Our customers run forging presses where people still carry hot billets from furnace to die with hand tongs. We want a floor-mounted six-axis robot arm, with its own pneumatic tong, to take over that work.

1. Volume: 400 a year.
2. Payload 16 kg at the tool face, tong and billet included, with its centre of mass up to 100 mm ahead of that face. Reach 1,600 mm from the vertical axis to the wrist centre.
3. Stations stand all round the arm, so there may be no dead sector. The hand must bend at least 100° each way and turn a billet half over.
4. Joint speeds from the floor up: at least 130, 90, 150, 280, 280 and 400°/s.
5. Repeatability at the tool face: ±0.2 mm.
6. The tong grips upright round billets, 16 to 45 mm across and up to 2 kg. Its jaws reach about 300 °C. It must not drop a billet if air or current fails.
7. Tool face to ISO 9409-1-50-4-M6, so that other tools fit.
8. It stands on C25/30 concrete at least 250 mm thick, within 600 x 600 mm of floor. Total mass with floor mounting and tong: 300 kg at most.
9. The existing cabinet supplies six 230 V servo drives, 24 V DC and air at 6 bar. Everything plugs in at the rear, near the floor.
10. Surroundings: scale, die spray and radiant heat.
11. Every joint holds its load with the current off. After a repair its zero must be found again without re-teaching.
12. The maker is a general machine builder. It can't commission hardened dies or metal moulds for this job, and it sends heat treatment out.

# The design

**What a stretched arm weighs on its joints**

Reach sets the loads. I call the joints J1 to J6 from the floor up. I estimate 47 kg for the lower arm, 38 kg for elbow and forearm with their motors, and 12 kg for the wrist. Stretched level, they load the shoulder, J2, with (47 x 0.3 + 38 x 0.75 + 12 x 1.4 + 16 x 1.63) x 9.81 = 840 N m. The elbow, J3, sees about 260 N m. The tool face lies 100 mm from the wrist centre, so the payload puts 16 x 9.81 x 0.2 = 31 N m on the bend axis, J5, and as much on the roll axis, J4, when the hand is bent square.

**A serial arm without a balancer**

The shoulder stands 160 mm forward of J1. The lower arm is 680 mm long, and the forearm runs 750 mm, 130 mm above the elbow's axis. Reach is 160 + 680 + √(750² + 130²) = 1,601 mm.

A parallelogram rod would keep the J3 motor at the shoulder. That motor and its reducer weigh 12.5 kg, which costs J2 only 12.5 x 0.68 x 9.81 = 83 N m. A rod also meets its dead points within 180°, while this elbow turns 250°. So the motor sits on the elbow. A balancer would relieve J2, but the drive is rated 1,000 N m against 840, so I leave it out.

**A full circle, with the cables inside**

A cable loop outside the base would be swept round by the turret, among the scale. J1 therefore has a hollow cycloidal reducer. Six cables and an air hose rise through a guard tube of 46 mm bore, from a free loop in the base. The motor stands beside the axis and drives through 28 and 108 teeth.

A fixed lug and a fixed block can't allow 360°, because both have width. Here a lug on the turret tips a pawl from one polyurethane buffer to the other, which puts the stops 2° beyond ±180°.

**Wrist motors behind the elbow**

Motors on the wrist would need no long shafts. But moving all three, 5.4 kg, some 0.93 m forward adds 5.4 x 0.93 x 9.81 = 49 N m to J3 and puts encoders next to the billet. They go behind the elbow, in a closed sheet housing.

Three shafts run one inside another through the forearm. The outer one turns a strain-wave unit at the tube's end. The others reach the bend axis and the tool through mitre gears and toothed belts outside the fork's cheeks. The price is many parts, and axes that move one another, which the controller must correct. The inner shaft runs in bronze bushes; I estimate the pair's first critical speed at 5,400 rpm or more, still to be tested.

**Torque, axis by axis**

One arc minute of slack at 1.6 m is 0.47 mm, so ordinary planetary gears are out. J1 to J3 get cycloidal reducers, J4 to J6 strain-wave units.

- J1: the stretched arm has about 122 kg m². The peak of 1,200 N m brings it to 130°/s in 0.23 s.
- J2: the motor gives 9.6 x 153 = 1,470 N m, so the 1,000 N m reducer sets the limit.
- J3: the motor gives 4.8 x 121 = 580 N m and the reducer takes 412, against 260.
- J4: rated 51 N m against 31.
- J5: rated 44 N m against 31 and the hand's own small share.
- J6: 21 N m carries 16 kg up to 130 mm off its axis.

The J1 bearings are tilted with 840 + 113 x 0.16 x 9.81 = 1,020 N m at rest. I take 1,760 N m as allowable for this size, so the controller must limit how hard J2 accelerates at full stretch.

**Castings where shape pays, bar and tube elsewhere**

At 400 a year, without dies, sand casting suits the hollow links. Base, turret and lower arm are ductile iron. At its waist the lower arm is 102 x 75 mm with 12 mm walls; taken as a rectangle, it sees 22 MPa at J2's peak of 2,000 N m. Stiffness decides, and aluminium of the same section would bend more than twice as far. Elbow housing and wrist body are A356, treated to T6, because their weight hangs on J2. The castings have mostly 1.5° of draft, and about 3 mm of stock on machined faces. The lower arm's two reducer seats are cut in one set-up, and so are the wrist's two seats on the bend axis.

The forearm is a steel tube, 92 mm outside and 68 inside, between turned aluminium ends. The motor housing is 1.5 mm sheet. The spur gears are hobbed and case-hardened. Motors, reducers, mitre gears, belts, bearings and connectors are bought.

**A tong that stays shut**

A 50 mm cylinder at 6 bar pushes with 1,180 N and spreads the fingers' tails through toggle links. On a 45 mm billet this leaves 28 N m at each finger's pivot, or 150 N at the jaw, 188 mm away. Friction of 0.3 then holds 2 x 150 x 0.3 = 90 N against the billet's 20 N. The valve's spring keeps air on the closing side if current fails, and a check valve on the closing port traps it if a hose bursts. The jaws are 42CrMo4. Their screws go in dry on heat-resisting lock washers, since thread lock would not survive.

**Holding it to the floor**

A 540 mm square plate, 20 mm thick, has an M16 anchor at each corner of a 456 mm square. I estimate the worst tipping moment at 2,770 N m. Over 498 mm, on a stiff plate, that pulls 5.6 kN on the far pair. At 80 N m each anchor clamps with 80 / (0.2 x 0.016) = 25 kN.

**Cables, dirt and heat**

Power and signals have separate connectors at the base's rear, and air its own coupling. Beyond the turret a 28 mm sleeve climbs the lower arm under clamps to a junction box on the elbow. Foam and grommets shut the motor housing; lip seals and O-rings shut the gear rooms.

**Building and repairing it**

The plate is anchored first. The base comes with J1 and turret already joined; then follow the J1 motor, the J2 drive, the lower arm, the elbow and the forearm. The wrist is built on a bench and slides in from the front with its shafts. The motor plate and wrist motors go in from behind, and come out that way for service. Each axis has reamed holes for a gauge pin, or a bridge with two pins, which find its zero.

**Check against the brief**

- Volume and tooling: the made parts need patterns and fixtures, but no dies or metal moulds; met.
- Payload and reach: 16 kg within rated torques, 1,601 mm; met, with 16% to spare at J2.
- All-round working: ±180°, met but for one corner. With J2 fully forward near -170° the J1 pawl would touch a buffer, so the controller locks that out. No station is lost: the shoulder stands 430 mm above the floor, so with J2 at that end, 140°, the elbow would lie 680 x sin 50° - 430 = 91 mm under the floor.
- Hand: ±120° of bend against 100°, met. Half a turn of the billet, met, but the tong's hoses allow only one turn of J4 and J6 together.
- Speeds: J1 and J2 need 2,630 and 2,300 rpm of the motors' rated 3,000; met. J3 to J6 need 3,030 to 3,970 rpm; to be tested, once the motors' torque curves allow it.
- Repeatability: to be tested, after adding up the axes' play: 0.2 mm at 1.7 m is 0.4 arc minutes.
- Tong: grip met at rest, 90 N against 20; in motion the controller must keep the billet under 90 / 2 - 9.8 = 35 m/s². Holding without air is to be tested, and the cylinder's heat behind 300 °C jaws worked out.
- Tool face: four M6 on 50 mm, rim 63 mm, recess 31.5 mm; met. The locating pin is pressed into the tong's adapter, since in the face it would keep off every tool without a hole for it. The face has an open 6 mm hole.
- Floor and mass: 540 mm square of 600 and an estimated 269 kg of 300; met. The anchors' hold in C25/30 has still to be calculated.
- Supply: all plugs at the rear, met. The customers must say whether their drives give J2's 16 A, 45 A at peak.
- Surroundings: to be tested, as is the wrist motors' heat in their closed housing. The plastic hoses under the forearm are the most exposed parts. They run with the switch leads in a sleeve of silicone-coated glass fibre, 13 mm inside and 20 outside, and are bare only beside the elbow and for the last 100 mm at the tong. The sleeve stiffens their loop, which is still to be tried for free swing.
- Holding without current: met while the belts are whole; J2's brake holds 14 x 153 = 2,140 N m against 840, J3's 8 x 121 = 970 against 260, and each wrist brake at least 1.5 x 50 = 75 against 31. The J5 and J6 brakes act through belts, so a broken belt lets that axis drop. The manual has these belts changed every 4,000 running hours, a cautious figure until worn ones show their life, and the hand propped before anyone reaches under it. The drop itself stays open: J5 and J6 need brakes behind their belts.
- Zeros: gauge holes on every axis; accuracy after a repair to be tested, once the effect of the pins' play is known by sum.

design.py (build123d, millimetres) builds the pieces and their assembly, and ends with product, the parts list, where each made piece names the folder of its shop programs. Its other words: bodies: what moves as one, the first standing still; joins: how the copies of a body hold; joints: a tree, each at 0 in the pose drawn; stops: copies that meet at the end of a range; loops: pins that close a linkage; couples: gears, screws, belts and cables; followers: pushed along until they touch; cables: drawn only; order: each copy with the way it comes from, and how far; show: about six seconds of the product at work; stands: false if it is held, hung or bolted down; mounted: what a wall, door or bench holds; pushed: stays until it is moved on; yearly: how many are made in a year; spec: the ratings, loads, sizes and flows of such a product; drives: what moves each axis; tools: tool points with their payload; tolerances: datums, sizes and fits that matter, by piece. Part 1 of 7:

FILE: design.py
"""Six-axis industrial robot, 16 kg, 1600 mm reach, on its floor plate, with a pneumatic forging tong."""
import math
from bisect import bisect
from functools import cache
from itertools import accumulate
from typing import NamedTuple

from build123d import *


# ---------------------------------------------------------------- axes
SHOULDER_OUT, SHOULDER_UP, ARM_LENGTH, ELBOW_UP, FOREARM_LENGTH, FLANGE_OUT = 160, 410, 680, 130, 750, 100
POSE = {"J1": -30, "J2": 10, "J3": 4, "J4": 12, "J5": -17, "J6": -12}  # from the upright zero; J2, J3 and J5 count nose down
RANGE = {"J1": (-180, 180), "J2": (-60, 140), "J3": (-170, 80), "J4": (-360, 360), "J5": (-120, 120), "J6": (-360, 360)}
SPEED = {"J1": 145, "J2": 105, "J3": 170, "J4": 320, "J5": 320, "J6": 450}
PAYLOAD = 16
PLATE_SIDE, PLATE_THICK, PLATE_CORNER, ANCHOR_PITCH, ANCHOR_HOLE = 540, 20, 12, 456, 20

# Each link from the turret on has its frame: x forward, y toward the motors' side, z up.
BASE = Pos(0, 0, PLATE_THICK)
TURRET = BASE * Rot(0, 0, 270 + POSE["J1"])
ARM = TURRET * Pos(SHOULDER_OUT, 0, SHOULDER_UP) * Rot(0, POSE["J2"], 0)
ELBOW = ARM * Pos(0, 0, ARM_LENGTH) * Rot(0, POSE["J3"], 0) * Pos(0, 0, ELBOW_UP)  # on the forearm's axis
WRIST = ELBOW * Pos(FOREARM_LENGTH, 0, 0) * Rot(POSE["J4"], 0, 0)  # at the wrist centre, as are the next two
HAND = WRIST * Rot(0, POSE["J5"], 0)
TOOL = HAND * Rot(POSE["J6"], 0, 0)
X, Y, Z = Vector(1, 0, 0), Vector(0, 1, 0), Vector(0, 0, 1)

# ---------------------------------------------------------------- shop standards
STOCK, DRAFT = 3, 1.5  # on castings
LEAD = 0.5  # lead-in chamfer
PRESS, FIT = 0.02, 0.04  # off the seats of dowels and bearings; off each spigot
SMALL_DOWEL, DOWEL_PLAY = (4, 10), 0.06
# Each axis is mastered by a reamed hole in both its links: at zero a gauge pin enters both (J1, J2, J3, J5), or a bridge with two pins does (J4, J6)
ZERO_PIN, ZERO_BRIDGE = 4, 30
PITCH = {3: 0.5, 4: 0.7, 5: 0.8, 6: 1, 8: 1.25, 10: 1.5, 12: 1.75, 16: 2}
TAP_DRILL = {3: 2.5, 4: 3.3, 5: 4.2, 6: 5, 8: 6.8, 10: 8.5, 12: 10.2, 16: 14}
CLEARANCE = {3: 3.4, 4: 4.5, 5: 5.5, 6: 6.6, 8: 9, 10: 11, 16: 18}
COUNTERBORE = {3: 6.5, 4: 8, 5: 9.5, 6: 11, 8: 14, 10: 17.5, 16: 26}
CAP_HEAD = {3: (5.5, 2.5), 4: (7, 3), 5: (8.5, 4), 6: (10, 5), 8: (13, 6), 10: (16, 8)}  # ISO 4762: head, key
POINT = math.tan(math.radians(20)) / 2  # length of a 140 degree drill point for each mm of diameter
LOW = (Align.CENTER, Align.CENTER, Align.MIN)
OVER = Rot(180, 0, 0)  # turns a place over


def seat(origin, way, across=None):
    """A place whose z points along way."""
    return Plane(origin, across or (Y if abs(way.X) > 0.9 else X), way).location


def moved(place, point):
    return (place * Pos(point)).position


def polar(radius, angle):
    return radius * math.cos(math.radians(angle)), radius * math.sin(math.radians(angle))


def circle_of(diameter, count, start=0):
    return [polar(diameter / 2, start + 360 * k / count) for k in range(count)]


def corners(a, b=None):
    return [(i * a / 2, j * (b or a) / 2) for i, j in ((1, 1), (-1, 1), (-1, -1), (1, -1))]


def flipped(points):
    """The same points for a place that looks the other way."""
    return [(a, -b) for a, b in points]


class Holes(NamedTuple):
    """Like holes in one face, whose z points out of the metal."""
    face: Location
    points: list
    d: float
    depth: float
    kind: str = "drill"  # "tap", "ream" or "flat" (a flat bottom)
    through: bool = True
    sink: tuple = None  # diameter and depth of a counterbore
    fine: float = None  # the pitch of a fine or pipe thread
    spare: float = 1  # how much deeper the drill goes than the reamer

    def seen_from(self, place):
        return self._replace(face=place.inverse() * self.face)

    @property
    def pitch(self):
        return self.fine or PITCH.get(self.d, 1)

    @property
    def drilled(self):
        """How deep the drill's full diameter goes."""
        return self.depth + (0 if self.through else {"tap": 2 * self.pitch, "ream": self.spare}.get(self.kind, 0))

    @property
    def core(self):
        return round(self.d - self.fine, 1) if self.fine else TAP_DRILL[self.d] if self.kind == "tap" else round(self.d - 0.2, 1) if self.kind == "ream" else self.d

    def threads(self):
        return [{"male": False, "d": self.d, "pitch": self.pitch, "from": list(moved(self.face, (x, y, 0))), "to": list(moved(self.face, (x, y, -self.depth)))} for x, y in self.points]


class Bolts(NamedTuple):
    """A screwed joint: face is where the two pieces meet, with z toward the heads, which stand grip above it."""
    face: Location
    points: list
    size: int
    length: float
    grip: float

    def seen_from(self, place):
        return self._replace(face=place.inverse() * self.face)

    def clear(self, sunk=0):
        return Holes(self.face * Pos(0, 0, self.grip + sunk), self.points, CLEARANCE[self.size], self.grip + sunk, sink=(COUNTERBORE[self.size], sunk) if sunk else None)

    def tapped(self, through=0):
        return Holes(self.face, self.points, self.size, through or self.length - self.grip + math.ceil(1.5 * PITCH[self.size] + 0.5), "tap", bool(through))

    def heads(self, link):
        return [link * self.face * Pos(x, y, self.grip) for x, y in self.points]


class Dowels(NamedTuple):
    """Pins in a joint: they are pressed in below face, and the piece above it slips over them."""
    face: Location
    points: list

    def tight(self):
        return Holes(self.face, self.points, SMALL_DOWEL[0] - PRESS, SMALL_DOWEL[1] / 2 + 0.5, "ream", False)

    def slip(self):
        return Holes(self.face * OVER, flipped(self.points), SMALL_DOWEL[0] + DOWEL_PLAY, SMALL_DOWEL[1] / 2 + 0.5, "ream", False)

    def places(self, link):
        return [link * self.face * Pos(x, y, -SMALL_DOWEL[1] / 2) for x, y in self.points]


def zero_hole(place, depth, through=False, d=ZERO_PIN, spare=0):
    return Holes(place, [(0, 0)], d, depth, "ream", through, spare=spare)


def chamfered(points):
    """A turned outline of (diameter, z) or (diameter, z, chamfer), with its chamfers written out."""
    out = []
    for before, p, after in zip([points[-1], *points], points, [*points[1:], points[0]]):
        for other in (before, after) if len(p) > 2 else (None,):
            share = p[2] / math.hypot((other[0] - p[0]) / 2, other[1] - p[1]) if other else 0
            out.append((p[0] + (other[0] - p[0]) * share, p[1] + (other[1] - p[1]) * share) if other else p)
    return out


def turned(points):
    """The solid of a turned outline, about z."""
    with BuildPart(mode=Mode.PRIVATE) as part:
        with BuildSketch(Plane.XZ):
            Polygon(*[(d / 2, z) for d, z in chamfered(points)], align=None)
        revolve(axis=Axis.Z)
    return part.part


def outline(points):
    """A face from (x, y) or (x, y, corner radius)."""
    with BuildSketch(mode=Mode.PRIVATE) as sketch:
        turn = sum(a[0] * b[1] - b[0] * a[1] for a, b in zip(points, [*points[1:], points[0]]))
        Polygon(*[p[:2] for p in (points if turn > 0 else points[::-1])], align=None)
        for x, y, radius in (p for p in points if len(p) > 2):
            fillet(sketch.vertices().sort_by_distance((x, y, 0))[0], radius)
    return sketch.sketch


def face_off(place, shape, height=30):
    """Machines a face flat: all that stands above this outline goes."""
    extrude(shape.moved(place), height, dir=Plane(place).z_dir, mode=Mode.SUBTRACT)


def oblong(wide, high, corner=10, at=(0, 0)):
    return outline([(at[0] + x, at[1] + y, corner) for x, y in corners(wide, high)])


def dowel_slot(points, d):
    """The second dowel stands in a slot that points at the first."""
    (x0, y0), (x, y) = points
    with BuildSketch(mode=Mode.PRIVATE) as slot:
        with Locations((x, y)):
            SlotCenterToCenter(2, d + PRESS, math.degrees(math.atan2(y - y0, x - x0)))
    return slot.sketch_local


def rounded_turning(points, place=Location()):
    """A cast round, from (radius, z) or (radius, z, corner radius)."""
    return Solid.revolve(Plane.XZ * outline(points).face(), 360, Axis.Z).moved(place)


def drill(*groups):
    """Cuts these holes into the part that is being built."""
    for h in groups:
        shape = [(0, 0), (h.sink[0], 0), (h.sink[0], -h.sink[1]), (h.d, -h.sink[1])] if h.sink else [(0, 0), (h.d + 0.6, 0), (h.d, -0.3)] if h.kind == "ream" else [(0, 0), (h.d, 0)]
        shape += [(h.d, -h.depth)]
        if h.through or h.kind == "flat":
            shape += [(0, -h.depth)]
        else:
            shape += [(h.core, -h.depth), (h.core, -h.drilled)] * (h.core < h.d) + [(0, -h.drilled - POINT * h.core)]
        cutter = turned(shape)
        with Locations(*[h.face * Pos(x, y) for x, y in h.points]):
            add(cutter, mode=Mode.SUBTRACT)


class Bore(NamedTuple):
    """A stepped seat in a face whose z points out of the metal: (diameter, depth) from the mouth in. The face is cut flat over spot, and all that stands up to height above it."""
    face: Location
    steps: list
    spot: float = 0
    height: float = 2 * STOCK


def bore(*seats):
    """Cuts these seats, each step with its lead-in, into the part that is being built."""
    for b in seats:
        shape, top = [(0, b.height), (b.spot, b.height), (b.spot, 0)] if b.spot else [(0, 0)], 0
        for d, depth in b.steps:
            shape, top = [*shape, (d + 2 * LEAD, -top), (d, -top - LEAD), (d, -depth)], depth
        add(turned([*shape, (0, -top)]).moved(b.face), mode=Mode.SUBTRACT)


class Rim(NamedTuple):
    """The outer edge of a faced round. It is chamfered over arc, about the face's -x."""
    face: Location
    d: float
    arc: int = 360


def chamfer_rims(*rims):
    """Cuts these chamfers on the part that is being built."""
    for rim in rims:
        section = Plane.XZ * outline([(rim.d / 2 - 2 * LEAD, LEAD), (rim.d / 2 + LEAD, LEAD), (rim.d / 2 + LEAD, -2 * LEAD)]).face()
        add(Solid.revolve(section, rim.arc, Axis.Z).moved(rim.face * Rot(0, 0, 180 - rim.arc / 2)), mode=Mode.SUBTRACT)


def drafted(points, near, far, edge=0, parting=0):
    """A cast block from its side view (x, z): it tapers from the parting to y = near and y = far, where its edges are rounded."""
    with BuildPart(mode=Mode.PRIVATE) as block:
        side = Plane.XZ.offset(-parting) * outline(points)
        for y in (near, far):
            if y != parting:
                extrude(side, abs(y - parting), dir=Y if y > parting else -Y, taper=DRAFT)
        if edge:
            fillet([e for e in block.edges() if any(y != parting and abs(e.bounding_box().min.Y - y) + abs(e.bounding_box().max.Y - y) < 0.01 for y in (near, far))], edge)
    return block.part


def blend(casting, body, radius, above=-math.inf):
    """Joins a body to the casting that is being built, with a fillet where they meet above that height."""
    skins = [Shell(s.faces()) for s in (casting.part, body)]
    add(body)
    fillet([e for e in casting.edges() if (e @ 0.5).Z > above and all(s.distance_to(e @ t) < 1e-3 for t in (0.3, 0.7) for s in skins)], radius)


# ---------------------------------------------------------------- sculpted links
def cross_section(x, y0, y1, z0, z1, n, mid, slope):
    """The outline across X at x: y0 to y1 wide at height mid, z0 to z1 high. n: 2 an ellipse, 6 nearly square, (above, below). Both halves lean in from mid by slope, the draft."""
    y, half, edges = (y0 + y1) / 2, (y1 - y0) / 2, []
    for high, power in zip((z1 - mid, z0 - mid), n):
        lean = min(slope * abs(high), 0.6 * half)
        turns = [k * math.pi / 400 for k in range(401)]
        rise = [abs(math.sin(t)) ** (2 / power) if 0 < k < 400 else 0 for k, t in enumerate(turns)]
        fine = [Vector(x, y + (half - lean * r) * math.copysign(abs(math.cos(t)) ** (2 / power), math.cos(t)), mid + high * r) for t, r in zip(turns, rise)]
        run = [0, *accumulate((b - a).length for a, b in zip(fine, fine[1:]))]
        spots = [(bisect(run, s := run[-1] * k / 12) - 1, s) for k in range(1, 12)]
        points = [fine[0], *(fine[i] + (fine[i + 1] - fine[i]) * ((s - run[i]) / (run[i + 1] - run[i])) for i, s in spots), fine[-1]]
        ways = [Vector(0, -lean, way * high).normalized() * (run[-1] / 12) for way in (1, -1)]
        edges.append(Edge.make_spline(points, ways, parameters=list(range(13)), scale=False))
    return Wire(edges)


def closing(row, depth, how):
    """Rows that close an end over depth: a "dome", or a barrel about "y" or "z"."""
    x, y0, y1, z0, z1, n, mid = row
    y, out = (y0 + y1) / 2, []
    for f in (0.12, 0.2, 0.3, 0.4, 0.5, 0.6, 0.7, 0.8, 0.87, 0.93, 0.97, 0.99, 1):
        fy, fz = {"dome": (f, f), "y": (1, f), "z": (f, 1 - (1 - f) ** 4 * 1.3)}[how]
        out.append((x + depth * (1 - math.sqrt(1 - f * f)), y + (y0 - y) * fy, y + (y1 - y) * fy, mid + (z0 - mid) * fz, mid + (z1 - mid) * fz, n, mid))
    return out


def even(rows):
    """Rows at even steps, on curves that pass through the given ones and never overshoot them."""
    flat = [(*r[:5], *(r[5] if isinstance(r[5], tuple) else (r[5], r[5])), r[6]) for r in rows]
    steps = [math.hypot(b[0] - a[0], max(abs(v - u) for u, v in zip(a[1:5], b[1:5]))) for a, b in zip(flat, flat[1:])]
    rates = [[(v - u) / h for u, v in zip(a, b)] for a, b, h in zip(flat, flat[1:], steps)]
    slopes = [rates[0], *([2 * p * q / (p + q) if p * q > 0 else 0 for p, q in zip(a, b)] for a, b in zip(rates, rates[1:])), rates[-1]]
    out, count = [], min(max(round(sum(steps) / 15), 20), 40)
    for i in range(count):
        s, k = i * sum(steps) / (count - 1), 0
        while k < len(steps) - 1 and s > steps[k]:
            s, k = s - steps[k], k + 1
        t, h = s / steps[k], steps[k]
        r = [(1 + 2 * t) * (1 - t) ** 2 * a + t * (1 - t) ** 2 * h * p + t * t * (3 - 2 * t) * b + t * t * (t - 1) * h * q for a, b, p, q in zip(flat[k], flat[k + 1], slopes[k], slopes[k + 1])]
        out.append((*r[:5], (r[5], r[6]), r[7]))
    return out


def sculpted(rows, start=None, end=None, at=Plane.XY):
    """A smooth solid along X through rows (x, y0, y1, z0, z1, n, mid); start and end are (depth, how) for closing."""
    for way, how in ((1, start), (-1, end)):
        first, *rest = rows[::way]
        rows = ((closing(first, way * how[0], how[1]) if how else [first]) + rest)[::way]
    rows = even(rows)
    near = [(rows[max(k - 1, 0)], rows[min(k + 1, len(rows) - 1)]) for k in range(len(rows))]
    steep = [min(math.hypot(1, max(abs(b[1] - a[1]), abs(b[2] - a[2])) / (b[0] - a[0])), 4) for a, b in near]
    return Solid.make_loft([at * cross_section(*r, math.tan(math.radians(DRAFT)) * s) for r, s in zip(rows, steep)])


# ---------------------------------------------------------------- standard parts
def hexagon_cut(across, z, depth):
    with BuildSketch(Plane.XY.offset(z), mode=Mode.PRIVATE) as key:
        RegularPolygon(across / 2, 6, major_radius=False)
    extrude(Plane.XY.offset(z) * key.sketch_local, -depth, mode=Mode.SUBTRACT)


@cache
def make_cap_screw(size, length):
    head, key = CAP_HEAD[size]
    with BuildPart() as screw:
        add(turned([(0, -length), (size, -length, min(0.12 * size, 0.6)), (size, 0), (head, 0), (head, size, size / 10), (0, size)]))
        hexagon_cut(key, size, 0.55 * size)
    return screw.part


@cache
def make_button_screw(size, length):
    with BuildPart() as screw:
        add(turned([(0, -length), (size, -length, 0.12 * size), (size, 0), (1.9 * size, 0), (1.9 * size, 0.1 * size), (1.6 * size, 0.33 * size), (0.85 * size, 0.55 * size), (0, 0.55 * size)]))
        hexagon_cut(0.6 * size, 0.55 * size, 0.35 * size)
    return screw.part


@cache
def make_set_screw(size, length):
    with BuildPart() as screw:
        add(turned([(0, -length), (size, -length, 0.12 * size), (size, 0), (0, 0)]))
        hexagon_cut(size / 2, 0, 0.4 * min(length, 1.2 * size))
    return screw.part


@cache
def make_hexagon(across, high, hole=0, shank=(0, 0)):
    """A nut, or with a shank (diameter, length) a bolt."""
    with BuildPart() as nut:
        with BuildSketch():
            RegularPolygon(across / 2, 6, major_radius=False)
        extrude(amount=high)
        add(turned([(hole, 0), (1.16 * across, 0, 0.06 * across), (1.16 * across, high, 0.06 * across), (hole, high)]), mode=Mode.INTERSECT)
        if shank[0]:
            add(turned([(0, 0), (0, -shank[1]), (shank[0], -shank[1], 0.6), (shank[0], 0)]))
    return nut.part


@cache
def make_ring(inside, outside, wide, edge=0):
    """A washer, bush or spacer on z = 0."""
    return turned([(inside, 0), (outside, 0, edge), (outside, wide, edge), (inside, wide)] if edge else [(inside, 0), (outside, 0), (outside, wide), (inside, wide)])


def make_stud(d, length):
    return turned([(0, -length), (d, -length, 0.6), (d, 0), (0, 0)])


def make_dowel(d, length):
    return make_ring(0, d, length, d / 10)


@cache
def make_o_ring(inside, cord=2):
    with BuildPart() as ring:
        Torus((inside + cord) / 2, cord / 2)
    return ring.part


BEARINGS = {"6900": (10, 22, 6), "6001": (12, 28, 8), "6803": (17, 26, 5), "6005": (25, 47, 12), "6812": (60, 78, 10)}


def race(number):
    d, outside, _ = BEARINGS[number]
    return d + 0.32 * (outside - d)


def make_inner_ring(number):
    return make_ring(BEARINGS[number][0], race(number), BEARINGS[number][2])


def make_outer_ring(number):
    return make_ring(race(number) + 0.2, *BEARINGS[number][1:], 0.3)


def make_snap_ring(outside, wide, thick, gap):
    """As it sits in its groove, on z = 0."""
    with BuildPart() as ring:
        with BuildSketch():
            Circle(outside / 2)
            Circle(outside / 2 - wide, mode=Mode.SUBTRACT)
            Rectangle(outside, gap, align=(Align.MIN, Align.CENTER), mode=Mode.SUBTRACT)
        extrude(amount=thick)
    return ring.part


def make_lip_seal(inside, outside, wide):
    """Its back lies on z = 0, and its lip looks at the grease. It is 0.1 tight in its bore."""
    section = [(0, 0.2), (0.2, 0), (1, 0), (1, 1), (0.8, 1), (0.8, 0.3), (0.35, 0.3), (0.25, 0.7), (0, 0.55)]
    return turned([(inside + u * (outside + 0.1 - inside), v * wide) for u, v in section])


GROOVE_DEEP, GROOVE_WIDE = 1.5, 2.8  # for O-rings of 2 mm cord


def radial_groove(d, z):
    add(make_ring(d - 2 * GROOVE_DEEP, d + 2, GROOVE_WIDE).moved(Pos(0, 0, z - GROOVE_WIDE / 2)), mode=Mode.SUBTRACT)


def key_way(d, key, start, end):
    """DIN 6885 hub groove on +x; key is (width, how far it stands out of the shaft)."""
    with Locations((0, 0, start)):
        Box(d / 2 + key[1] + 0.3, key[0], end - start, align=(Align.MIN, Align.CENTER, Align.MIN), mode=Mode.SUBTRACT)


def set_hole(outside, inside, z, size, side=1):
    """The radial thread of a hub, on its +x or -x side."""
    return Holes(seat((side * outside / 2, 0, z), side * X), [(0, 0)], size, (outside - inside) / 2 + 1, "tap")


def hub_hole(d, z, outside=None, keyed=True):
    """Where the hub has a keyway, the screw bears on the key."""
    return set_hole(outside or HUB[d], d + 2 * KEYS[d][1] * keyed, z, 4)


def key_place(d, z):
    """The floor of a key's seat, on the +x side of a shaft."""
    return seat((d / 2 - SHAFT_KEYS[d].sunk, 0, z), X, Z)


@cache
def make_key(d):
    with BuildPart() as key:
        with BuildSketch():
            SlotOverall(SHAFT_KEYS[d].long, SHAFT_KEYS[d].wide)
        extrude(amount=SHAFT_KEYS[d].high)
    return key.part


def key_seats(d, places):
    key = SHAFT_KEYS[d]
    with BuildSketch(mode=Mode.PRIVATE) as slot:
        SlotOverall(key.long + KEY_PLAY, key.wide)
    for z in places:
        face_off(key_place(d, z), slot.sketch, key.high)


def set_place(tip, z, length, side=1):
    return seat((side * (tip + length), 0, z), side * X)


def involute(module, teeth, backlash, steps=5):
    """(radius, half the tooth's angle in radians) up one flank, from root to tip."""
    pitch, pressure = module * teeth / 2, math.radians(20)
    base, root, tip = pitch * math.cos(pressure), pitch - 1.25 * module, pitch + module
    inv = lambda a: math.tan(a) - a
    half = lambda r: (math.pi * module / 2 - backlash) / (2 * pitch) + inv(pressure) - inv(math.acos(min(base / r, 1)))
    start = max(base, root)
    return [(root, half(start))] * (root < base) + [(r, half(r)) for r in (start + (tip - start) * (k / (steps - 1)) ** 1.4 for k in range(steps))]


BACKLASH = 0.08


@cache
def spur_face(module, teeth):
    """A spur gear's outline, with a tooth on +x."""
    flank, step = involute(module, teeth, BACKLASH), 2 * math.pi / teeth
    at = lambda r, a: (r * math.cos(a), r * math.sin(a), 0)
    edges = []
    for k in range(teeth):
        up, down = [at(r, k * step - a) for r, a in flank], [at(r, k * step + a) for r, a in flank[::-1]]
        edges += [Edge.make_line(*up[:2])] * (len(up) > 5) + [Edge.make_three_point_arc(up[-5], up[-3], up[-1]), Edge.make_line(up[-1], down[0]), Edge.make_three_point_arc(down[0], down[2], down[4])]
        edges += [Edge.make_line(*down[-2:])] * (len(up) > 5) + [Edge.make_line(down[-1], at(flank[0][0], (k + 1) * step - flank[0][1]))]
    return Face(Wire(edges))


class Key(NamedTuple):
    wide: int
    high: int
    long: int
    sunk: float  # in its shaft


# Every hub has the keyway of DIN 6885-1 for its bore. The two tubes take low keys of that width, DIN 6885-3, in shallow seats. All
KEYS = {10: (3, 1.2), 14: (5, 2), 17: (5, 2), 19: (6, 2.5), 22: (8, 3), 25: (8, 3)}  # width, stand-out
SHAFT_KEYS, KEY_PLAY = {10: Key(3, 3, 10, 1.8), 17: Key(5, 3, 12, 1.5), 25: Key(8, 5, 14, 2)}, 0.2

# Stock mitre gears, apex at the origin; a tooth, the keyway and the set screw on +x. Their ground Zerol teeth are drawn straight
MITRE_MODULE, MITRE_TEETH, MITRE_FACE, MITRE_HUB_END, MITRE_SET, MITRE_KEY, NECK_KEY = 1.5, 24, 7, 26.5, 23.2, 21, 20
# Behind each gear lies a pack of shims, 0.2 to 0.8 in steps of 0.05. It is picked from the measured depth of the seat, which sets the gear to 0.03, and is proved by the backlash and the tooth mark
SHIM, SHIM_D = 0.5, {10: 13, 17: 19.5}
MITRE_BACK = MITRE_HUB_END + SHIM  # where the bearing begins
HUB = {10: 20, 14: 26, 17: 30}  # of gears, pulleys and collars, by their bore
NOSE = {10: 13.4, 14: 18, 17: 19.4}  # the step that bears on an inner ring
FLAT = 0.6  # depth of the flats for set screws


@cache
def make_mitre_gear(d):
    pitch = MITRE_MODULE * MITRE_TEETH / 2
    cone = pitch * math.sqrt(2)
    small = 1 - MITRE_FACE / cone
    flank = involute(MITRE_MODULE, MITRE_TEETH * math.sqrt(2), 0.16, 4)
    flank = [(flank[0][0] - 0.4, flank[0][1]), *flank[1:]]
    on_cone = lambda r, a: Vector(r / math.sqrt(2) * math.cos(a * math.sqrt(2)), r / math.sqrt(2) * math.sin(a * math.sqrt(2)), 2 * pitch - r / math.sqrt(2))
    root = (cone - 1.25 * MITRE_MODULE) / math.sqrt(2)
    heel = [on_cone(r, -a) for r, a in flank] + [on_cone(r, a) for r, a in flank[::-1]]
    heel = [p * (cone / p.dot((X + Z).normalized())) for p in heel]
    tooth = Solid.make_loft([Wire.make_polygon([p * f for p in heel]) for f in (small, 1)], ruled=True)
    back = 2 * pitch - root
    with BuildPart() as gear:
        add(turned([(d, back * small), (2 * root * small, back * small), (2 * root * small + 0.2, back * small - 0.1), (2 * root + 0.4, back), (2 * root - 1.4, back + 0.9), (HUB[d], back + 0.9), (HUB[d], MITRE_HUB_END), (d, MITRE_HUB_END)]))
        with PolarLocations(0, MITRE_TEETH):
            add(tooth)
        key_way(d, KEYS[d], 0, MITRE_HUB_END)
        drill(hub_hole(d, MITRE_SET))
    return gear.part


# Stock HTD 5M pulleys and belts, 9 wide. All
BELT_PITCH, PULLEY_TEETH, PULLEY_D, PULLEY_RIM, BELT_WIDE, BELT_BACK = 5, 20, 30.7, 36, 9, 2
PULLEY_LONG, PULLEY_SET, BELT_MIDDLE = 22, 7, 15.5
PULLEY_NOSE = 2  # of the wrist's pulleys: it lifts their set screws clear of the cheeks
BELT_SLACK = 0.3  # the wrist's centres are this much short, so that a belt goes on slack with its two pulleys


@cache
def make_pulley(d):
    low, high = BELT_MIDDLE - BELT_WIDE / 2 - 0.5, BELT_MIDDLE + BELT_WIDE / 2 + 0.5
    with BuildPart() as pulley:
        nose = [(d, -PULLEY_NOSE), (NOSE[d], -PULLEY_NOSE), (NOSE[d], 0)] if d == 10 else [(d, 0)]
        add(turned([*nose, (HUB[d], 0), (HUB[d], low - 1), (PULLEY_RIM, low - 1), (PULLEY_RIM, low), (PULLEY_D, low), (PULLEY_D, high), (PULLEY_RIM, high), (PULLEY_RIM, PULLEY_LONG), (d, PULLEY_LONG)]))
        with BuildSketch(Plane.XY.offset(low)):
            with PolarLocations(PULLEY_D / 2 - 0.55, PULLEY_TEETH):
                Circle(1.6)
        extrude(amount=high - low, mode=Mode.SUBTRACT)
        key_way(d, KEYS[d], -PULLEY_NOSE, PULLEY_LONG)
        drill(hub_hole(d, PULLEY_SET))
    return pulley.part


def belt_length(centres):
    return BELT_PITCH * (math.ceil(2 * centres / BELT_PITCH) + PULLEY_TEETH)


IDLER_R = BEARINGS["6001"][1] / 2


def belt_face(centres, idler, out):
    """What a line encloses that runs so far outside the pulleys' tips."""
    radius, roller = PULLEY_D / 2 + out, IDLER_R + BELT_BACK - out
    with BuildSketch(mode=Mode.PRIVATE) as face:
        if idler:
            centre, pulleys = Vector(idler), [Vector(0, 0), Vector(centres, 0)]
            normals = [(centre - p).normalized().rotate(Axis.Z, way * math.degrees(math.acos((radius + roller) / (centre - p).length))) for p, way in zip(pulleys, (1, -1))]
            with BuildLine():
                for p, n, way in zip(pulleys, normals, (-1, 1)):
                    ThreePointArc(p - Y * radius, p + X * way * radius, p + n * radius)
                    Line(p + n * radius, centre - n * roller)
                ThreePointArc(centre - normals[0] * roller, centre - Y * roller, centre - normals[1] * roller)
                Line(*[p - Y * radius for p in pulleys])
            make_face()
        else:
            with Locations((centres / 2, 0)):
                SlotCenterToCenter(centres, 2 * radius)
    return face.sketch


def make_belt(centres, idler=None):
    """From a pulley at the origin to one on +x."""
    with BuildPart() as belt:
        with BuildSketch():
            add(belt_face(centres, idler, BELT_BACK))
            add(belt_face(centres, idler, 0), mode=Mode.SUBTRACT)
        extrude(amount=BELT_WIDE / 2, both=True)
    return belt.part


COLLAR_LONG, COLLAR_SET = 10, 5.5


@cache
def make_shaft_collar(d):
    with BuildPart() as collar:
        add(turned([(d, 0), (NOSE[d], 0), (NOSE[d], 2), (HUB[d], 2), (HUB[d], COLLAR_LONG, 0.5), (d, COLLAR_LONG)]))
        drill(hub_hole(d, COLLAR_SET, keyed=False))
    return collar.part


# ---------------------------------------------------------------- servo motors: flange face on z = 0, shaft along +z, key and sockets on +x
class Plug(NamedTuple):
    """A circular plug on z = 0. Its cable leaves at the height end: straight on, or along +x from an angled one."""
    d: int
    thread: int
    amps: int
    end: int
    angled: bool

    @property
    def long(self):
        return round(0.4 * self.d)

    @property
    def outlet(self):
        return seat((self.d, 0, self.end), X) if self.angled else Pos(0, 0, self.end)


J1_POWER, J1_SIGNAL, J2_POWER, J2_SIGNAL = Plug(44, 40, 70, 78, False), Plug(28, 23, 7, 66, False), Plug(44, 40, 70, 90, True), Plug(28, 23, 7, 50, True)
J3_POWER, WRIST_POWER, SMALL_SIGNAL = Plug(28, 23, 30, 30, True), Plug(20, 17, 14, 21, True), Plug(15, 12, 2, 16, True)


class Servo(NamedTuple):
    side: int
    spigot: int
    circle: int
    screw: int
    flange: int
    shaft: int
    reach: int
    length: int
    plugs: tuple
    grams: int
    name: str

    @property
    def holes(self):
        return circle_of(self.circle, 4, 45)

    @property
    def pilot(self):
        return 5 if self.side > 60 else 3

    @property
    def levels(self):
        """Where the winding, the frame and the brake end."""
        return [-round(f * self.length) for f in (0.55, 0.62, 0.8)]

    @property
    def sockets(self):
        """For power and brake, then for the encoder."""
        return [seat((self.side / 2 + 3, 0, -round(f * self.length)), X) for f in (0.52, 0.88)]


J1_SERVO = Servo(120, 110, 145, 8, 12, 19, 55, 240, (J1_POWER, J1_SIGNAL), 9500, "AC servo motor 2 kW, 6.4 N m, 3000 rpm, with 24 V brake 12 N m and 17-bit absolute encoder")
J2_SERVO = Servo(120, 110, 145, 8, 12, 22, 55, 240, (J2_POWER, J2_SIGNAL), 11500, "AC servo motor 3 kW, 9.6 N m, 3000 rpm, with 24 V brake 14 N m and 17-bit absolute encoder")
J3_SERVO = Servo(100, 95, 115, 8, 12, 19, 45, 180, (J3_POWER, SMALL_SIGNAL), 6200, "AC servo motor 1.5 kW, 4.8 N m, 3000 rpm, with 24 V brake 8 N m and 17-bit absolute encoder")
WRIST_SERVO = Servo(60, 50, 70, 5, 6, 14, 30, 135, (WRIST_POWER, SMALL_SIGNAL), 1800, "AC servo motor 400 W, 1.3 N m, 3000 rpm, with 24 V brake 1.5 N m and 17-bit absolute encoder")
SHAFT_END = Holes(Location(), [(0, 0)], 6, 16, "tap", False)


def servo_section(m):
    with BuildSketch(mode=Mode.PRIVATE) as frame:
        RectangleRounded(m.side, m.side, m.side / 15)
        with PolarLocations(m.circle / 2 + 30 - CAP_HEAD[m.screw][0] / 2 - 1.5, 4, 45):
            Rectangle(60, 2 * m.side, mode=Mode.SUBTRACT)
        fillet(frame.vertices(), m.side / 15)
    return frame.sketch


def servo_socket(m, k):
    plug = m.plugs[k]
    with Locations(m.sockets[k]):
        with Locations((0, 0, -0.1 * m.side - 3)):
            Box(plug.thread + 2, plug.thread + 2, 0.1 * m.side + 3, align=LOW)
        Cylinder(plug.thread / 2, plug.long, align=LOW)


def rotor_d(m):
    return round(0.48 * m.side)


@cache
def make_stator(m):
    winding, frame, _ = m.levels
    with BuildPart() as stator:
        with BuildSketch():
            RectangleRounded(m.side, m.side, m.side / 15)
            with Locations(*m.holes):
                Circle(CLEARANCE[m.screw] / 2, mode=Mode.SUBTRACT)
        extrude(amount=-m.flange)
        extrude(servo_section(m), frame)
        add(make_ring(0, m.spigot, m.pilot))
        servo_socket(m, 0)
        if m.side > 60:
            radial_groove(m.spigot, m.pilot / 2)
        heads, gap = 0.74 * m.side, rotor_d(m) + 1  # the room of the end windings, and the air gap
        add(turned([(0, m.pilot), (m.shaft + 1.1, m.pilot), (m.shaft + 1.1, -m.flange), (heads, -m.flange), (heads, -m.flange - 6), (gap, -m.flange - 6), (gap, winding), (m.shaft + 1.1, winding), (m.shaft + 1.1, frame), (0, frame)]), mode=Mode.SUBTRACT)
    return stator.part


@cache
def make_rotor(m):
    winding, _, brake = m.levels
    wide, proud = KEYS[m.shaft]
    with BuildPart() as rotor:
        add(turned([(0, m.reach), (m.shaft, m.reach, LEAD), (m.shaft, m.pilot), (m.shaft + 1, m.pilot), (m.shaft + 1, -m.flange - 6), (rotor_d(m), -m.flange - 6), (rotor_d(m), winding + 0.5), (m.shaft + 1, winding + 0.5), (m.shaft + 1, brake - 10), (0, brake - 10)]))
        with Locations((0, 0, m.pilot + 4)):
            Box(m.shaft / 2 + proud, wide, m.reach - m.pilot - 4.5, align=(Align.MIN, Align.CENTER, Align.MIN))
        if m.side > 60:
            drill(SHAFT_END._replace(face=Pos(0, 0, m.reach)))
    return rotor.part


@cache
def make_brake(m):
    _, frame, brake = m.levels
    with BuildPart() as housing:
        extrude(Plane.XY.offset(frame) * servo_section(m), brake - frame)
        chamfer(housing.edges().group_by(Axis.Z)[0] + housing.edges().group_by(Axis.Z)[-1], 1)
        add(turned([(0, frame), (0.6 * m.side, frame), (0.6 * m.side, frame - 4), (m.shaft + 1.4, frame - 4), (m.shaft + 1.4, brake), (0, brake)]), mode=Mode.SUBTRACT)
    return housing.part


@cache
def make_encoder(m):
    brake, d = m.levels[2], 0.92 * m.side
    with BuildPart() as cap:
        add(rounded_turning([(0, brake), (d / 2, brake), (d / 2 - 2, -m.length, m.side / 15), (0.16 * m.side, -m.length), (0.15 * m.side, 1 - m.length), (0, 1 - m.length)]))
        servo_socket(m, 1)
        if m.side > 60:
            screws = Holes(Pos(0, 0, -m.length) * OVER, circle_of(0.8 * m.side, 4, 45), COUNTERBORE[3], 5, "flat", False)
            drill(screws)
            with Locations(*[screws.face * Pos(x, y, -screws.depth) for x, y in screws.points]):
                add(make_cap_screw(3, 6))
        add(turned([(0, brake), (m.shaft + 1.4, brake), (m.shaft + 1.4, brake - 14), (0.55 * m.side, brake - 14), (0.55 * m.side, brake - 3), (0.7 * m.side, brake - 3), (0.7 * m.side, 4 - m.length), (0, 4 - m.length)]), mode=Mode.SUBTRACT)  # the room round the encoder itself
    return cap.part


@cache
def make_motor_plug(p):
    nut, barrel = [(0, 1), (p.d, 1, 0.8), (p.d, 0.5 * p.d, 0.8)], 0.72 * p.d
    gland = lambda end: [(barrel, end - 0.55 * p.d), (0.8 * p.d, end - 0.55 * p.d), (0.8 * p.d, end - 0.25 * p.d, 0.5), (0.55 * p.d, end - 0.25 * p.d), (0.45 * p.d, end), (0, end)]
    with BuildPart() as plug:
        if p.angled:
            add(turned([*nut, (barrel + 1, 0.5 * p.d), (barrel + 1, p.end + barrel / 2 + 1, 0.12 * p.d), (0, p.end + barrel / 2 + 1)]))
            add(turned([(0, 0), (barrel, 0), *gland(p.d)]).moved(seat((0, 0, p.end), X)))
        else:
            add(turned([*nut, (barrel, 0.5 * p.d), *gland(p.end)]))
        Cylinder(p.thread / 2, p.long, align=LOW, mode=Mode.SUBTRACT)
    return plug.part


# ---------------------------------------------------------------- cycloidal reducers: the case's seat on z = 0, the output toward +z
class Cycloid(NamedTuple):
    outside: int
    flange: int  # thickness
    spigot: int
    rear: int  # where the case ends
    front: int
    carrier: int
    out: int  # the output face
    hollow: int
    crank_circle: int
    crank_gear: int
    posts: tuple  # radii
    seal_ring: int  # bore of the O-ring in the output face, if it has one
    ratio: float
    grams: int
    name: str

    @property
    def levels(self):
        """The two discs lie between the carrier's plates."""
        return self.rear + 14, self.out - 24

    @property
    def pins(self):
        return self.carrier + 12

    @property
    def pocket(self):
        return self.crank_circle + self.crank_gear + 2


J1_REDUCER = Cycloid(222, 42, 188, -10, 54, 170, 60, 60.1, 98, 34, (62, 84), 0, 31.5, 14600, "hollow cycloidal reducer, size 50C, 490 N m, 31.5:1, with centre gear and drain port")
J2_REDUCER = Cycloid(208, 24, 174, -36, 24, 150, 34, 40, 60, 40, (36, 70), 105, 153, 13000, "cycloidal reducer, size 100N, 1000 N m, 153:1, with input gear")
J3_REDUCER = Cycloid(159, 20, 136, -34, 20, 118, 29, 32, 44, 29, (28, 54), 78, 121, 6300, "cycloidal reducer, size 42N, 412 N m, 121:1, with input gear")
ECCENTRIC, CRANK_D, SPIGOT_RING = 1.2, 9, -8


def post_faces(r, play=0):
    with BuildSketch(mode=Mode.PRIVATE) as posts:
        for middle in (0, 120, 240):
            with BuildLine():
                ends = [polar(radius, middle + way * (33 + play)) for radius, way in ((r.posts[0] - play, -1), (r.posts[1] + play, -1), (r.posts[1] + play, 1), (r.posts[0] - play, 1))]
                Line(ends[0], ends[1])
                ThreePointArc(ends[1], polar(r.posts[1] + play, middle), ends[2])
                Line(ends[2], ends[3])
                ThreePointArc(ends[3], polar(r.posts[0] - play, middle), ends[0])
            make_face()
    return posts.sketch


def make_cycloid_case(r, *holes):
    with BuildPart() as case:
        hub = [(r.spigot, r.flange), (r.spigot, r.front, LEAD)] * (r.front > r.flange)
        add(turned([(r.pins, r.rear), (r.spigot, r.rear, LEAD), (r.spigot, 0), (r.outside, 0, LEAD), (r.outside, r.flange, LEAD), *hub, (r.pins, r.front)]))
        if not hub:
            radial_groove(r.spigot, SPIGOT_RING)
        drill(*holes)
    return case.part


def make_cycloid_carrier(r, *holes):
    low, high = r.levels
    with BuildPart() as carrier:
        add(make_ring(r.hollow, r.carrier, low - r.rear - 2).moved(Pos(0, 0, r.rear + 2)))
        extrude(Plane.XY.offset(low) * post_faces(r), high - low, dir=Z)
        add(turned([(r.hollow, high), (r.carrier, high), (r.carrier, r.out, LEAD), (r.pocket, r.out), (r.pocket, r.out - 9), (r.hollow, r.out - 9)]))
        if r.seal_ring:
            add(make_ring(r.seal_ring + 2 - GROOVE_WIDE, r.seal_ring + 2 + GROOVE_WIDE, GROOVE_DEEP).moved(Pos(0, 0, r.out - GROOVE_DEEP)), mode=Mode.SUBTRACT)
        drill(Holes(Pos(0, 0, r.out), circle_of(r.crank_circle, 3, 60), CRANK_D, r.out - r.rear - 6, "flat"), *holes)
    return carrier.part


def disc_thick(r):
    return (r.levels[1] - r.levels[0] - 3) / 2


def make_cycloid_disc(r):
    """One of the pair."""
    with BuildPart() as disc:
        with BuildSketch():
            with Locations((0, ECCENTRIC)):
                Circle(r.pins / 2 - ECCENTRIC - 0.3)
                with PolarLocations(r.pins / 2 + 0.8, 39):
                    Circle(4, mode=Mode.SUBTRACT)
                with Locations(*circle_of(r.crank_circle, 3, 60)):
                    Circle(CRANK_D / 2 + ECCENTRIC + 0.2, mode=Mode.SUBTRACT)
            Circle(r.hollow / 2 + (1 if r.hollow < 44 else 3), mode=Mode.SUBTRACT)
            add(post_faces(r, 1), mode=Mode.SUBTRACT)
        extrude(amount=disc_thick(r) / 2, both=True)
    return disc.part


def disc_places(r):
    return [Pos(0, 0, r.levels[0] + 1 + disc_thick(r) / 2), Pos(0, 0, r.levels[1] - 1 - disc_thick(r) / 2) * Rot(180, 0, 0)]


def make_crank(r):
    with BuildPart() as crank:
        add(turned([(0, r.rear + 6), (CRANK_D, r.rear + 6), (CRANK_D, r.out - 8), (r.crank_gear, r.out - 8), (r.crank_gear, r.out - 1.5), (0, r.out - 1.5)]))
        with Locations(*[place * Pos(0, ECCENTRIC) for place in disc_places(r)]):
            Cylinder(CRANK_D / 2 + ECCENTRIC + 0.2, disc_thick(r))
    return crank.part


def crank_places(r):
    return [Pos(p) for p in circle_of(r.crank_circle, 3, 60)]


def make_main_bearing(r):
    return make_ring(r.carrier + 0.08, r.pins, 11)


def main_bearing_places(r):
    return [Pos(0, 0, r.rear + 2), Pos(0, 0, r.front - 12)]


def make_input_gear(r, m, motor_z, bolt):
    """Bored and keyed for the motor, whose face lies at motor_z."""
    start, end, tip, nose = motor_z + m.pilot + 1, motor_z + m.reach, r.out - INPUT_SUNK, r.crank_circle - r.crank_gear - 1
    with BuildPart() as gear:
        add(turned([(m.shaft, start), (r.hollow - 1, start, LEAD), (r.hollow - 1, end + 6), (nose, end + 6), (nose, tip), (0, tip), (0, end), (m.shaft, end)]))
        drill(bolt._replace(face=Pos(0, 0, end)).clear(tip - end - bolt.grip))
        key_way(m.shaft, KEYS[m.shaft], start, end)
    return gear.part


INPUT_SUNK = 1.5  # the gear's end under the carrier's face


# ---------------------------------------------------------------- floor plate and base
FOOT_SIDE, FOOT_THICK, FOOT_CORNER, FOOT_PITCH, FOOT_SEAT, FOOT_SPOT = 310, 18, 30, 260, 16, 34
CONE_LOW, CONE_HIGH, BASE_TOP = 138, 113, 190  # radii, height
BASE_WALL, DECK_THICK = 14, 26
BOX_WIDTH, BOX_BACK, BOX_TOP = 190, 157, 184
BOX_WALL, BOX_REAR_WALL, WINDOW, WINDOW_UP, WINDOW_CORNER = 12, 16, (140, 118), 95, 11
MARK_WIDTH, MARK_OUT, MARK_TOP, MARK_LONG = 46, 126, 184, 110  # pads for the zero marks
MARK_PLATE_SIZE, MARK_PLATE_THICK, MARK_NOTCH = (40, 12), 1.5, 3
MARK_PLATE = Pos(0, -MARK_OUT - 1, MARK_TOP - MARK_LONG) * Rot(-DRAFT, 0, 0) * seat((0, 0, MARK_LONG - MARK_PLATE_SIZE[1] / 2), -Y)
J1_ZERO_R, J1_ZERO_PIN = 118, 6
SOLE_DRAIN = (10, 3)  # a groove to the rear
FOOT_DOWELS, FOOT_DOWEL, FOOT_DOWEL_DEEP = [(-FOOT_PITCH / 2 - 10, -85), (FOOT_PITCH / 2 + 10, 85)], (10, 20), 10
FOOT_BOLTS = Bolts(Location(), corners(FOOT_PITCH), 16, 35, FOOT_SEAT + 3)
J1_SEAT = Pos(0, 0, BASE_TOP)
J1_CASE_BOLTS = Bolts(J1_SEAT, circle_of(204, 12, 15), 8, 45, J1_REDUCER.flange - 9)
PANEL_SIZE, PANEL_THICK, GASKET_THICK, GASKET_SQUEEZED = (172, 148), 5, 2, 1.6
PANEL_SEAT = seat((0, BOX_BACK, WINDOW_UP), Y, -X)  # its y is up
PANEL = PANEL_SEAT * Pos(0, 0, GASKET_SQUEEZED)  # the connector plate's inner face
PANEL_BOLTS = Bolts(PANEL_SEAT, [*corners(156, 132), (-78, 0), (78, 0)], 5, 16, PANEL_THICK + GASKET_SQUEEZED)
J1_LUG, J1_LUG_NEAR, J1_LUG_FAR = [(140, 243, 4), (178, 243, 4), (182, 310), (138, 310)], 1, -30  # on the turret

# The J1 stop, on the box behind the turret: the lug tips a pawl over onto the far buffer of its seat, and so gets 2 degrees past 180 each way.
# Behind the buffer the pawl meets steel, at its waist and at its tail, and stays elastic to 30 kN, four times what the drive's peak gives. In a crash at full speed it is the
# part that gives: of tough S355, it takes the arm's 385 J by bending 12 degrees, still stands 6 mm up the lug, and is then replaced. All
PAWL_LONG, PAWL_TAIL, PAWL_WIDE, PAWL_TIP, PAWL_HEEL, PAWL_THICK, PAWL_UP, PAWL_PLAY = 70, 22, 30, 16, 10, 22, 15, 0.5
PAWL_SWING, PAWL_BEDDED, PAWL_CHEEK = 38, 41, 22  # its lean on a buffer and on the steel; how far the steel reaches up it
PAWL_TAPER = math.degrees(math.atan((PAWL_WIDE - PAWL_TIP) / 2 / (PAWL_LONG - PAWL_CHEEK)))
PAWL_BUFFER, PAWL_BUFFER_STUD, PAWL_BUFFER_UP = (20, 15), (6, 10), 16
PAWL_SEAT, PAWL_SEAT_SIZE = Pos(-(J1_LUG_NEAR + J1_LUG_FAR) / 2, BOX_BACK + 1, BOX_TOP - 2), (132, 24, 46)  # under the pawl's inner face
PAWL_AXIS = seat((0, 0, PAWL_UP), Y, -X)  # in the seat; its y is up
PAWL_SCREW, PAWL_DOWEL = (12, 25, 10, 16), (12, 30)  # ISO 7379: shoulder and its length, thread and its length; the dowels take the blow
PAWL_SEAT_BOLTS = Bolts(Location(), [(-36, -12), (36, -12)], 10, 50, PAWL_SEAT_SIZE[2] - 11)
PAWL_DOWELS = [(-54, -12), (54, -12)]  # reamed with the base
PAWL_SUNK = PAWL_SCREW[1] - PAWL_THICK - PAWL_PLAY
PAWL_FLANKS = {way: Rot(0, 0, -way * PAWL_SWING) * Pos(way * PAWL_WIDE / 2, PAWL_CHEEK) * Rot(0, 0, way * PAWL_TAPER) for way in (1, -1)}  # as it leans each way: y runs up the lower flank

PAWL_BUFFERS = [PAWL_AXIS * flank * seat((way * PAWL_BUFFER[1], PAWL_BUFFER_UP, PAWL_THICK / 2), -way * X) for way, flank in PAWL_FLANKS.items()]
PAWL_BUFFER_HOLES = [Holes(place, [(0, 0)], PAWL_BUFFER_STUD[0], PAWL_BUFFER_STUD[1] + 1, "tap", False) for place in PAWL_BUFFERS]
PAWL_SEAT_HOLES = [PAWL_SEAT_BOLTS.clear(11), Holes(Pos(0, 0, PAWL_SEAT_SIZE[2]), PAWL_DOWELS, PAWL_DOWEL[0] + PRESS, PAWL_SEAT_SIZE[2], "ream"),
                   Holes(PAWL_AXIS, [(0, 0)], PAWL_SCREW[0], PAWL_SUNK, "flat", False), Holes(PAWL_AXIS * Pos(0, 0, -PAWL_SUNK), [(0, 0)], PAWL_SCREW[2], PAWL_SEAT_SIZE[1] - PAWL_SUNK, "tap")]
PAWL_HOLE = Holes(Pos(0, 0, PAWL_THICK), [(0, 0)], PAWL_SCREW[0], PAWL_THICK, "ream")

# An earth point is a toothed washer, a lug and a screw, on a spot that is left bare. All
LUG_THICK, TOOTHED_WASHER, EARTH_STUD = 1, (5.3, 10, 0.6), (5, 12)
BOND_BOLT = Bolts(Location(), [(0, 0)], 5, 10, TOOTHED_WASHER[2] + LUG_THICK)
BASE_BONDS, FLOOR_BOND = [seat((x, BOX_BACK, 11), Y, way * X) for x, way in ((-66, -1), (-46, 1))], Pos(-46, 195, 0)
SITE_EARTH, SITE_EARTH_SPOT = seat((BOX_WIDTH / 2, 124, 49), X), 16  # on the box's side: a screw and washer for the site's own earth lead
SITE_EARTH_HOLES = [Holes(SITE_EARTH * Pos(0, 0, STOCK), [(0, 0)], SITE_EARTH_SPOT, STOCK, "flat", False), BOND_BOLT._replace(face=SITE_EARTH).tapped(BOX_WALL + 1)]

PLATE_TOP = Pos(0, 0, PLATE_THICK)
# An M16 anchor at 80 N m holds each of the plate's four corners: studs at the rear; at the front, sunk screws in threaded sleeves that are bonded into the floor
REAR_ANCHORS, FRONT_ANCHORS = corners(ANCHOR_PITCH)[:2], corners(ANCHOR_PITCH)[2:]
ANCHOR_HEAD, ANCHOR_KEY, ANCHOR_SUNK = (24, 9), (12, 5.5), 10  # DIN 7984, and the depth of its counterbore
ANCHOR_BOLTS = Bolts(Location(), FRONT_ANCHORS, 16, 40, PLATE_THICK - ANCHOR_SUNK)
PLATE_HOLES = [Holes(PLATE_TOP, REAR_ANCHORS, ANCHOR_HOLE, PLATE_THICK), ANCHOR_BOLTS.clear(ANCHOR_SUNK), FOOT_BOLTS.tapped(PLATE_THICK)._replace(face=PLATE_TOP), Holes(PLATE_TOP, FOOT_DOWELS, FOOT_DOWEL[0] - PRESS, PLATE_THICK, "ream"),
               BOND_BOLT._replace(face=PLATE_TOP * FLOOR_BOND).tapped()]
BASE_BORE = Bore(J1_SEAT, [(J1_REDUCER.spigot, 3 - J1_REDUCER.rear)], 2 * CONE_HIGH + 10)
HOLD_LUG, HOLD_LUG_R, HOLD_LUGS = (40, 38, 8), 91, [Rot(0, 0, angle) for angle in (60, 180, 300)]  # the casting is screwed down by them for machining
HOLD_HOLES = Holes(Pos(0, 0, BASE_TOP - DECK_THICK + HOLD_LUG[2]), [tuple(moved(lug, (HOLD_LUG_R - 11, y, 0)))[:2] for lug in HOLD_LUGS for y in (-9, 9)], CLEARANCE[6], HOLD_LUG[2] + 2)
FOOT_HOLES = [Holes(Pos(0, 0, FOOT_THICK + 4), FOOT_BOLTS.points, FOOT_SPOT, FOOT_THICK + 4 - FOOT_SEAT, "flat", False), Holes(OVER, FOOT_BOLTS.points, CLEARANCE[16], FOOT_THICK)]
BASE_HOLES = [J1_CASE_BOLTS.tapped(), PANEL_BOLTS.tapped(), *FOOT_HOLES, Holes(OVER, flipped(FOOT_DOWELS[:1]), FOOT_DOWEL[0] + PRESS, FOOT_DOWEL_DEEP + 1, "ream", False),
              PAWL_SEAT_BOLTS._replace(face=PAWL_SEAT).tapped(), Holes(PAWL_SEAT, PAWL_DOWELS, PAWL_DOWEL[0] - PRESS, PAWL_DOWEL[1] / 2 + 0.5, "ream", False),
              *[BOND_BOLT._replace(face=place).tapped() for place in BASE_BONDS], zero_hole(Pos(J1_ZERO_R, 0, MARK_TOP + 2), 12, d=J1_ZERO_PIN, spare=1)]


def plate_outline():
    return outline([(*p, PLATE_CORNER) for p in corners(PLATE_SIDE)])


def make_floor_plate():
    with BuildPart() as plate:
        extrude(plate_outline(), PLATE_THICK)
        drill(*PLATE_HOLES[:2])
        chamfer(plate.edges().group_by(Axis.Z)[0] + plate.edges().group_by(Axis.Z)[-1], LEAD)
        drill(*PLATE_HOLES[2:])
    return plate.part


def make_anchor_screw():
    (head, high), (key, deep) = ANCHOR_HEAD, ANCHOR_KEY
    size, shank = ANCHOR_BOLTS.size, ANCHOR_BOLTS.grip  # it goes on 30 mm, into its sleeve, but like the studs ends here at the floor's face
    with BuildPart() as screw:
        add(turned([(0, -shank), (size, -shank), (size, 0), (head, 0), (head, high, size / 10), (0, high)]))
        hexagon_cut(key, high, deep)
    return screw.part


@cache
def base_skin():
    with BuildPart(mode=Mode.PRIVATE) as skin:
        with BuildSketch(Plane.XY.offset(-STOCK)):
            RectangleRounded(FOOT_SIDE, FOOT_SIDE, FOOT_CORNER)
        extrude(amount=FOOT_THICK + STOCK, taper=DRAFT)
        fillet(skin.edges().group_by(Axis.Z)[-1], 3)
        add(rounded_turning([(0, 5), (CONE_LOW + 10, 5), (CONE_LOW + 10, FOOT_THICK), (CONE_LOW, FOOT_THICK, 8), (CONE_HIGH, BASE_TOP + STOCK), (0, BASE_TOP + STOCK)]))
        with BuildPart(mode=Mode.PRIVATE) as box:
            with BuildSketch(Plane.XY.offset(-STOCK)):
                with Locations((0, (BOX_BACK + 2 * STOCK) / 2)):
                    RectangleRounded(BOX_WIDTH + 6, BOX_BACK + 2 * STOCK, 8)
            extrude(amount=BOX_TOP + STOCK, taper=DRAFT * 0.8)
            fillet(box.edges().group_by(Axis.Z)[-1], 3)
        with BuildPart(mode=Mode.PRIVATE) as marks:
            with BuildSketch(Plane.XY.offset(MARK_TOP - MARK_LONG)):
                with Locations((0, 11 - MARK_OUT), Location((MARK_OUT - 11, 0), 90)):
                    RectangleRounded(MARK_WIDTH + 4, 24, 5)
            extrude(amount=MARK_LONG, taper=DRAFT)
        for mark in marks.solids():
            blend(skin, mark, 3)
        blend(skin, box.part, 6, FOOT_THICK - 4)
    return skin.part


@cache
def base_room():
    roof, mouth = BASE_TOP - DECK_THICK, J1_REDUCER.spigot / 2 - STOCK
    with BuildPart(mode=Mode.PRIVATE) as room:
        add(rounded_turning([(0, -STOCK), (CONE_LOW - BASE_WALL + 3, -STOCK), (CONE_HIGH - BASE_WALL + 4, roof, 7), (mouth, roof, 3), (mouth - 1, BASE_TOP + STOCK), (0, BASE_TOP + STOCK)]))
        with BuildPart() as box:
            with BuildSketch(Plane.XY.offset(FOOT_THICK)):
                with Locations((0, (BOX_BACK - BOX_REAR_WALL) / 2)):
                    RectangleRounded(BOX_WIDTH - 2 * BOX_WALL, BOX_BACK - BOX_REAR_WALL, 12)
            extrude(amount=roof - FOOT_THICK - 1, taper=DRAFT * 0.8)
            fillet(box.edges().group_by(Axis.Z)[-1] + box.edges().group_by(Axis.Z)[0], 6)
        for lug in HOLD_LUGS:
            extrude(oblong(*HOLD_LUG[:2], 8, (HOLD_LUG_R, 0)).moved(lug * Pos(0, 0, roof - 1)), HOLD_LUG[2] + 1, dir=Z, mode=Mode.SUBTRACT)
    return room.part


BASE_SOLE = (OVER, oblong(FOOT_SIDE + 50, FOOT_SIDE + 50))
BASE_BACK = (PANEL_SEAT, oblong(BOX_WIDTH + 40, BOX_TOP + 60))
BASE_PAD = (PAWL_SEAT, oblong(PAWL_SEAT_SIZE[0] + 44, 2 * PAWL_SEAT_SIZE[1] + 4, 11))
BASE_WINDOW = (PANEL_SEAT * Pos(0, 0, -BOX_REAR_WALL - 6), oblong(*WINDOW, WINDOW_CORNER))


def make_base():
    with BuildPart() as base:
        add(base_skin())
        add(base_room(), mode=Mode.SUBTRACT)
        for face in (BASE_SOLE, BASE_BACK, BASE_PAD, BASE_WINDOW):
            face_off(*face)
        Box(SOLE_DRAIN[0], BOX_BACK, SOLE_DRAIN[1], align=(Align.CENTER, Align.MIN, Align.MIN), mode=Mode.SUBTRACT)
        bore(BASE_BORE)
        extrude(dowel_slot(FOOT_DOWELS, FOOT_DOWEL[0]), FOOT_DOWEL_DEEP + 1, dir=Z, mode=Mode.SUBTRACT)
        drill(*BASE_HOLES, HOLD_HOLES, *SITE_EARTH_HOLES)
    return base.part


def zero_mark_outline():
    top = MARK_PLATE_SIZE[1] / 2
    first, *rest = [(*p, 1) for p in corners(*MARK_PLATE_SIZE)]
    return outline([first, (MARK_NOTCH / 2, top), (0, top - MARK_NOTCH), (-MARK_NOTCH / 2, top), *rest])


def make_zero_mark():
    with BuildPart() as plate:
        extrude(zero_mark_outline(), MARK_PLATE_THICK)
    return plate.part


def pawl_outline():
    side = [(PAWL_HEEL / 2, -PAWL_TAIL, 1), (PAWL_WIDE / 2, 0), (PAWL_WIDE / 2, PAWL_CHEEK), (PAWL_TIP / 2, PAWL_LONG, 1.5)]
    return outline([*side, *[(-x, *rest) for x, *rest in side[::-1]]])


def make_stop_pawl():
    with BuildPart() as pawl:
        extrude(pawl_outline(), PAWL_THICK)
        drill(PAWL_HOLE)
    return pawl.part
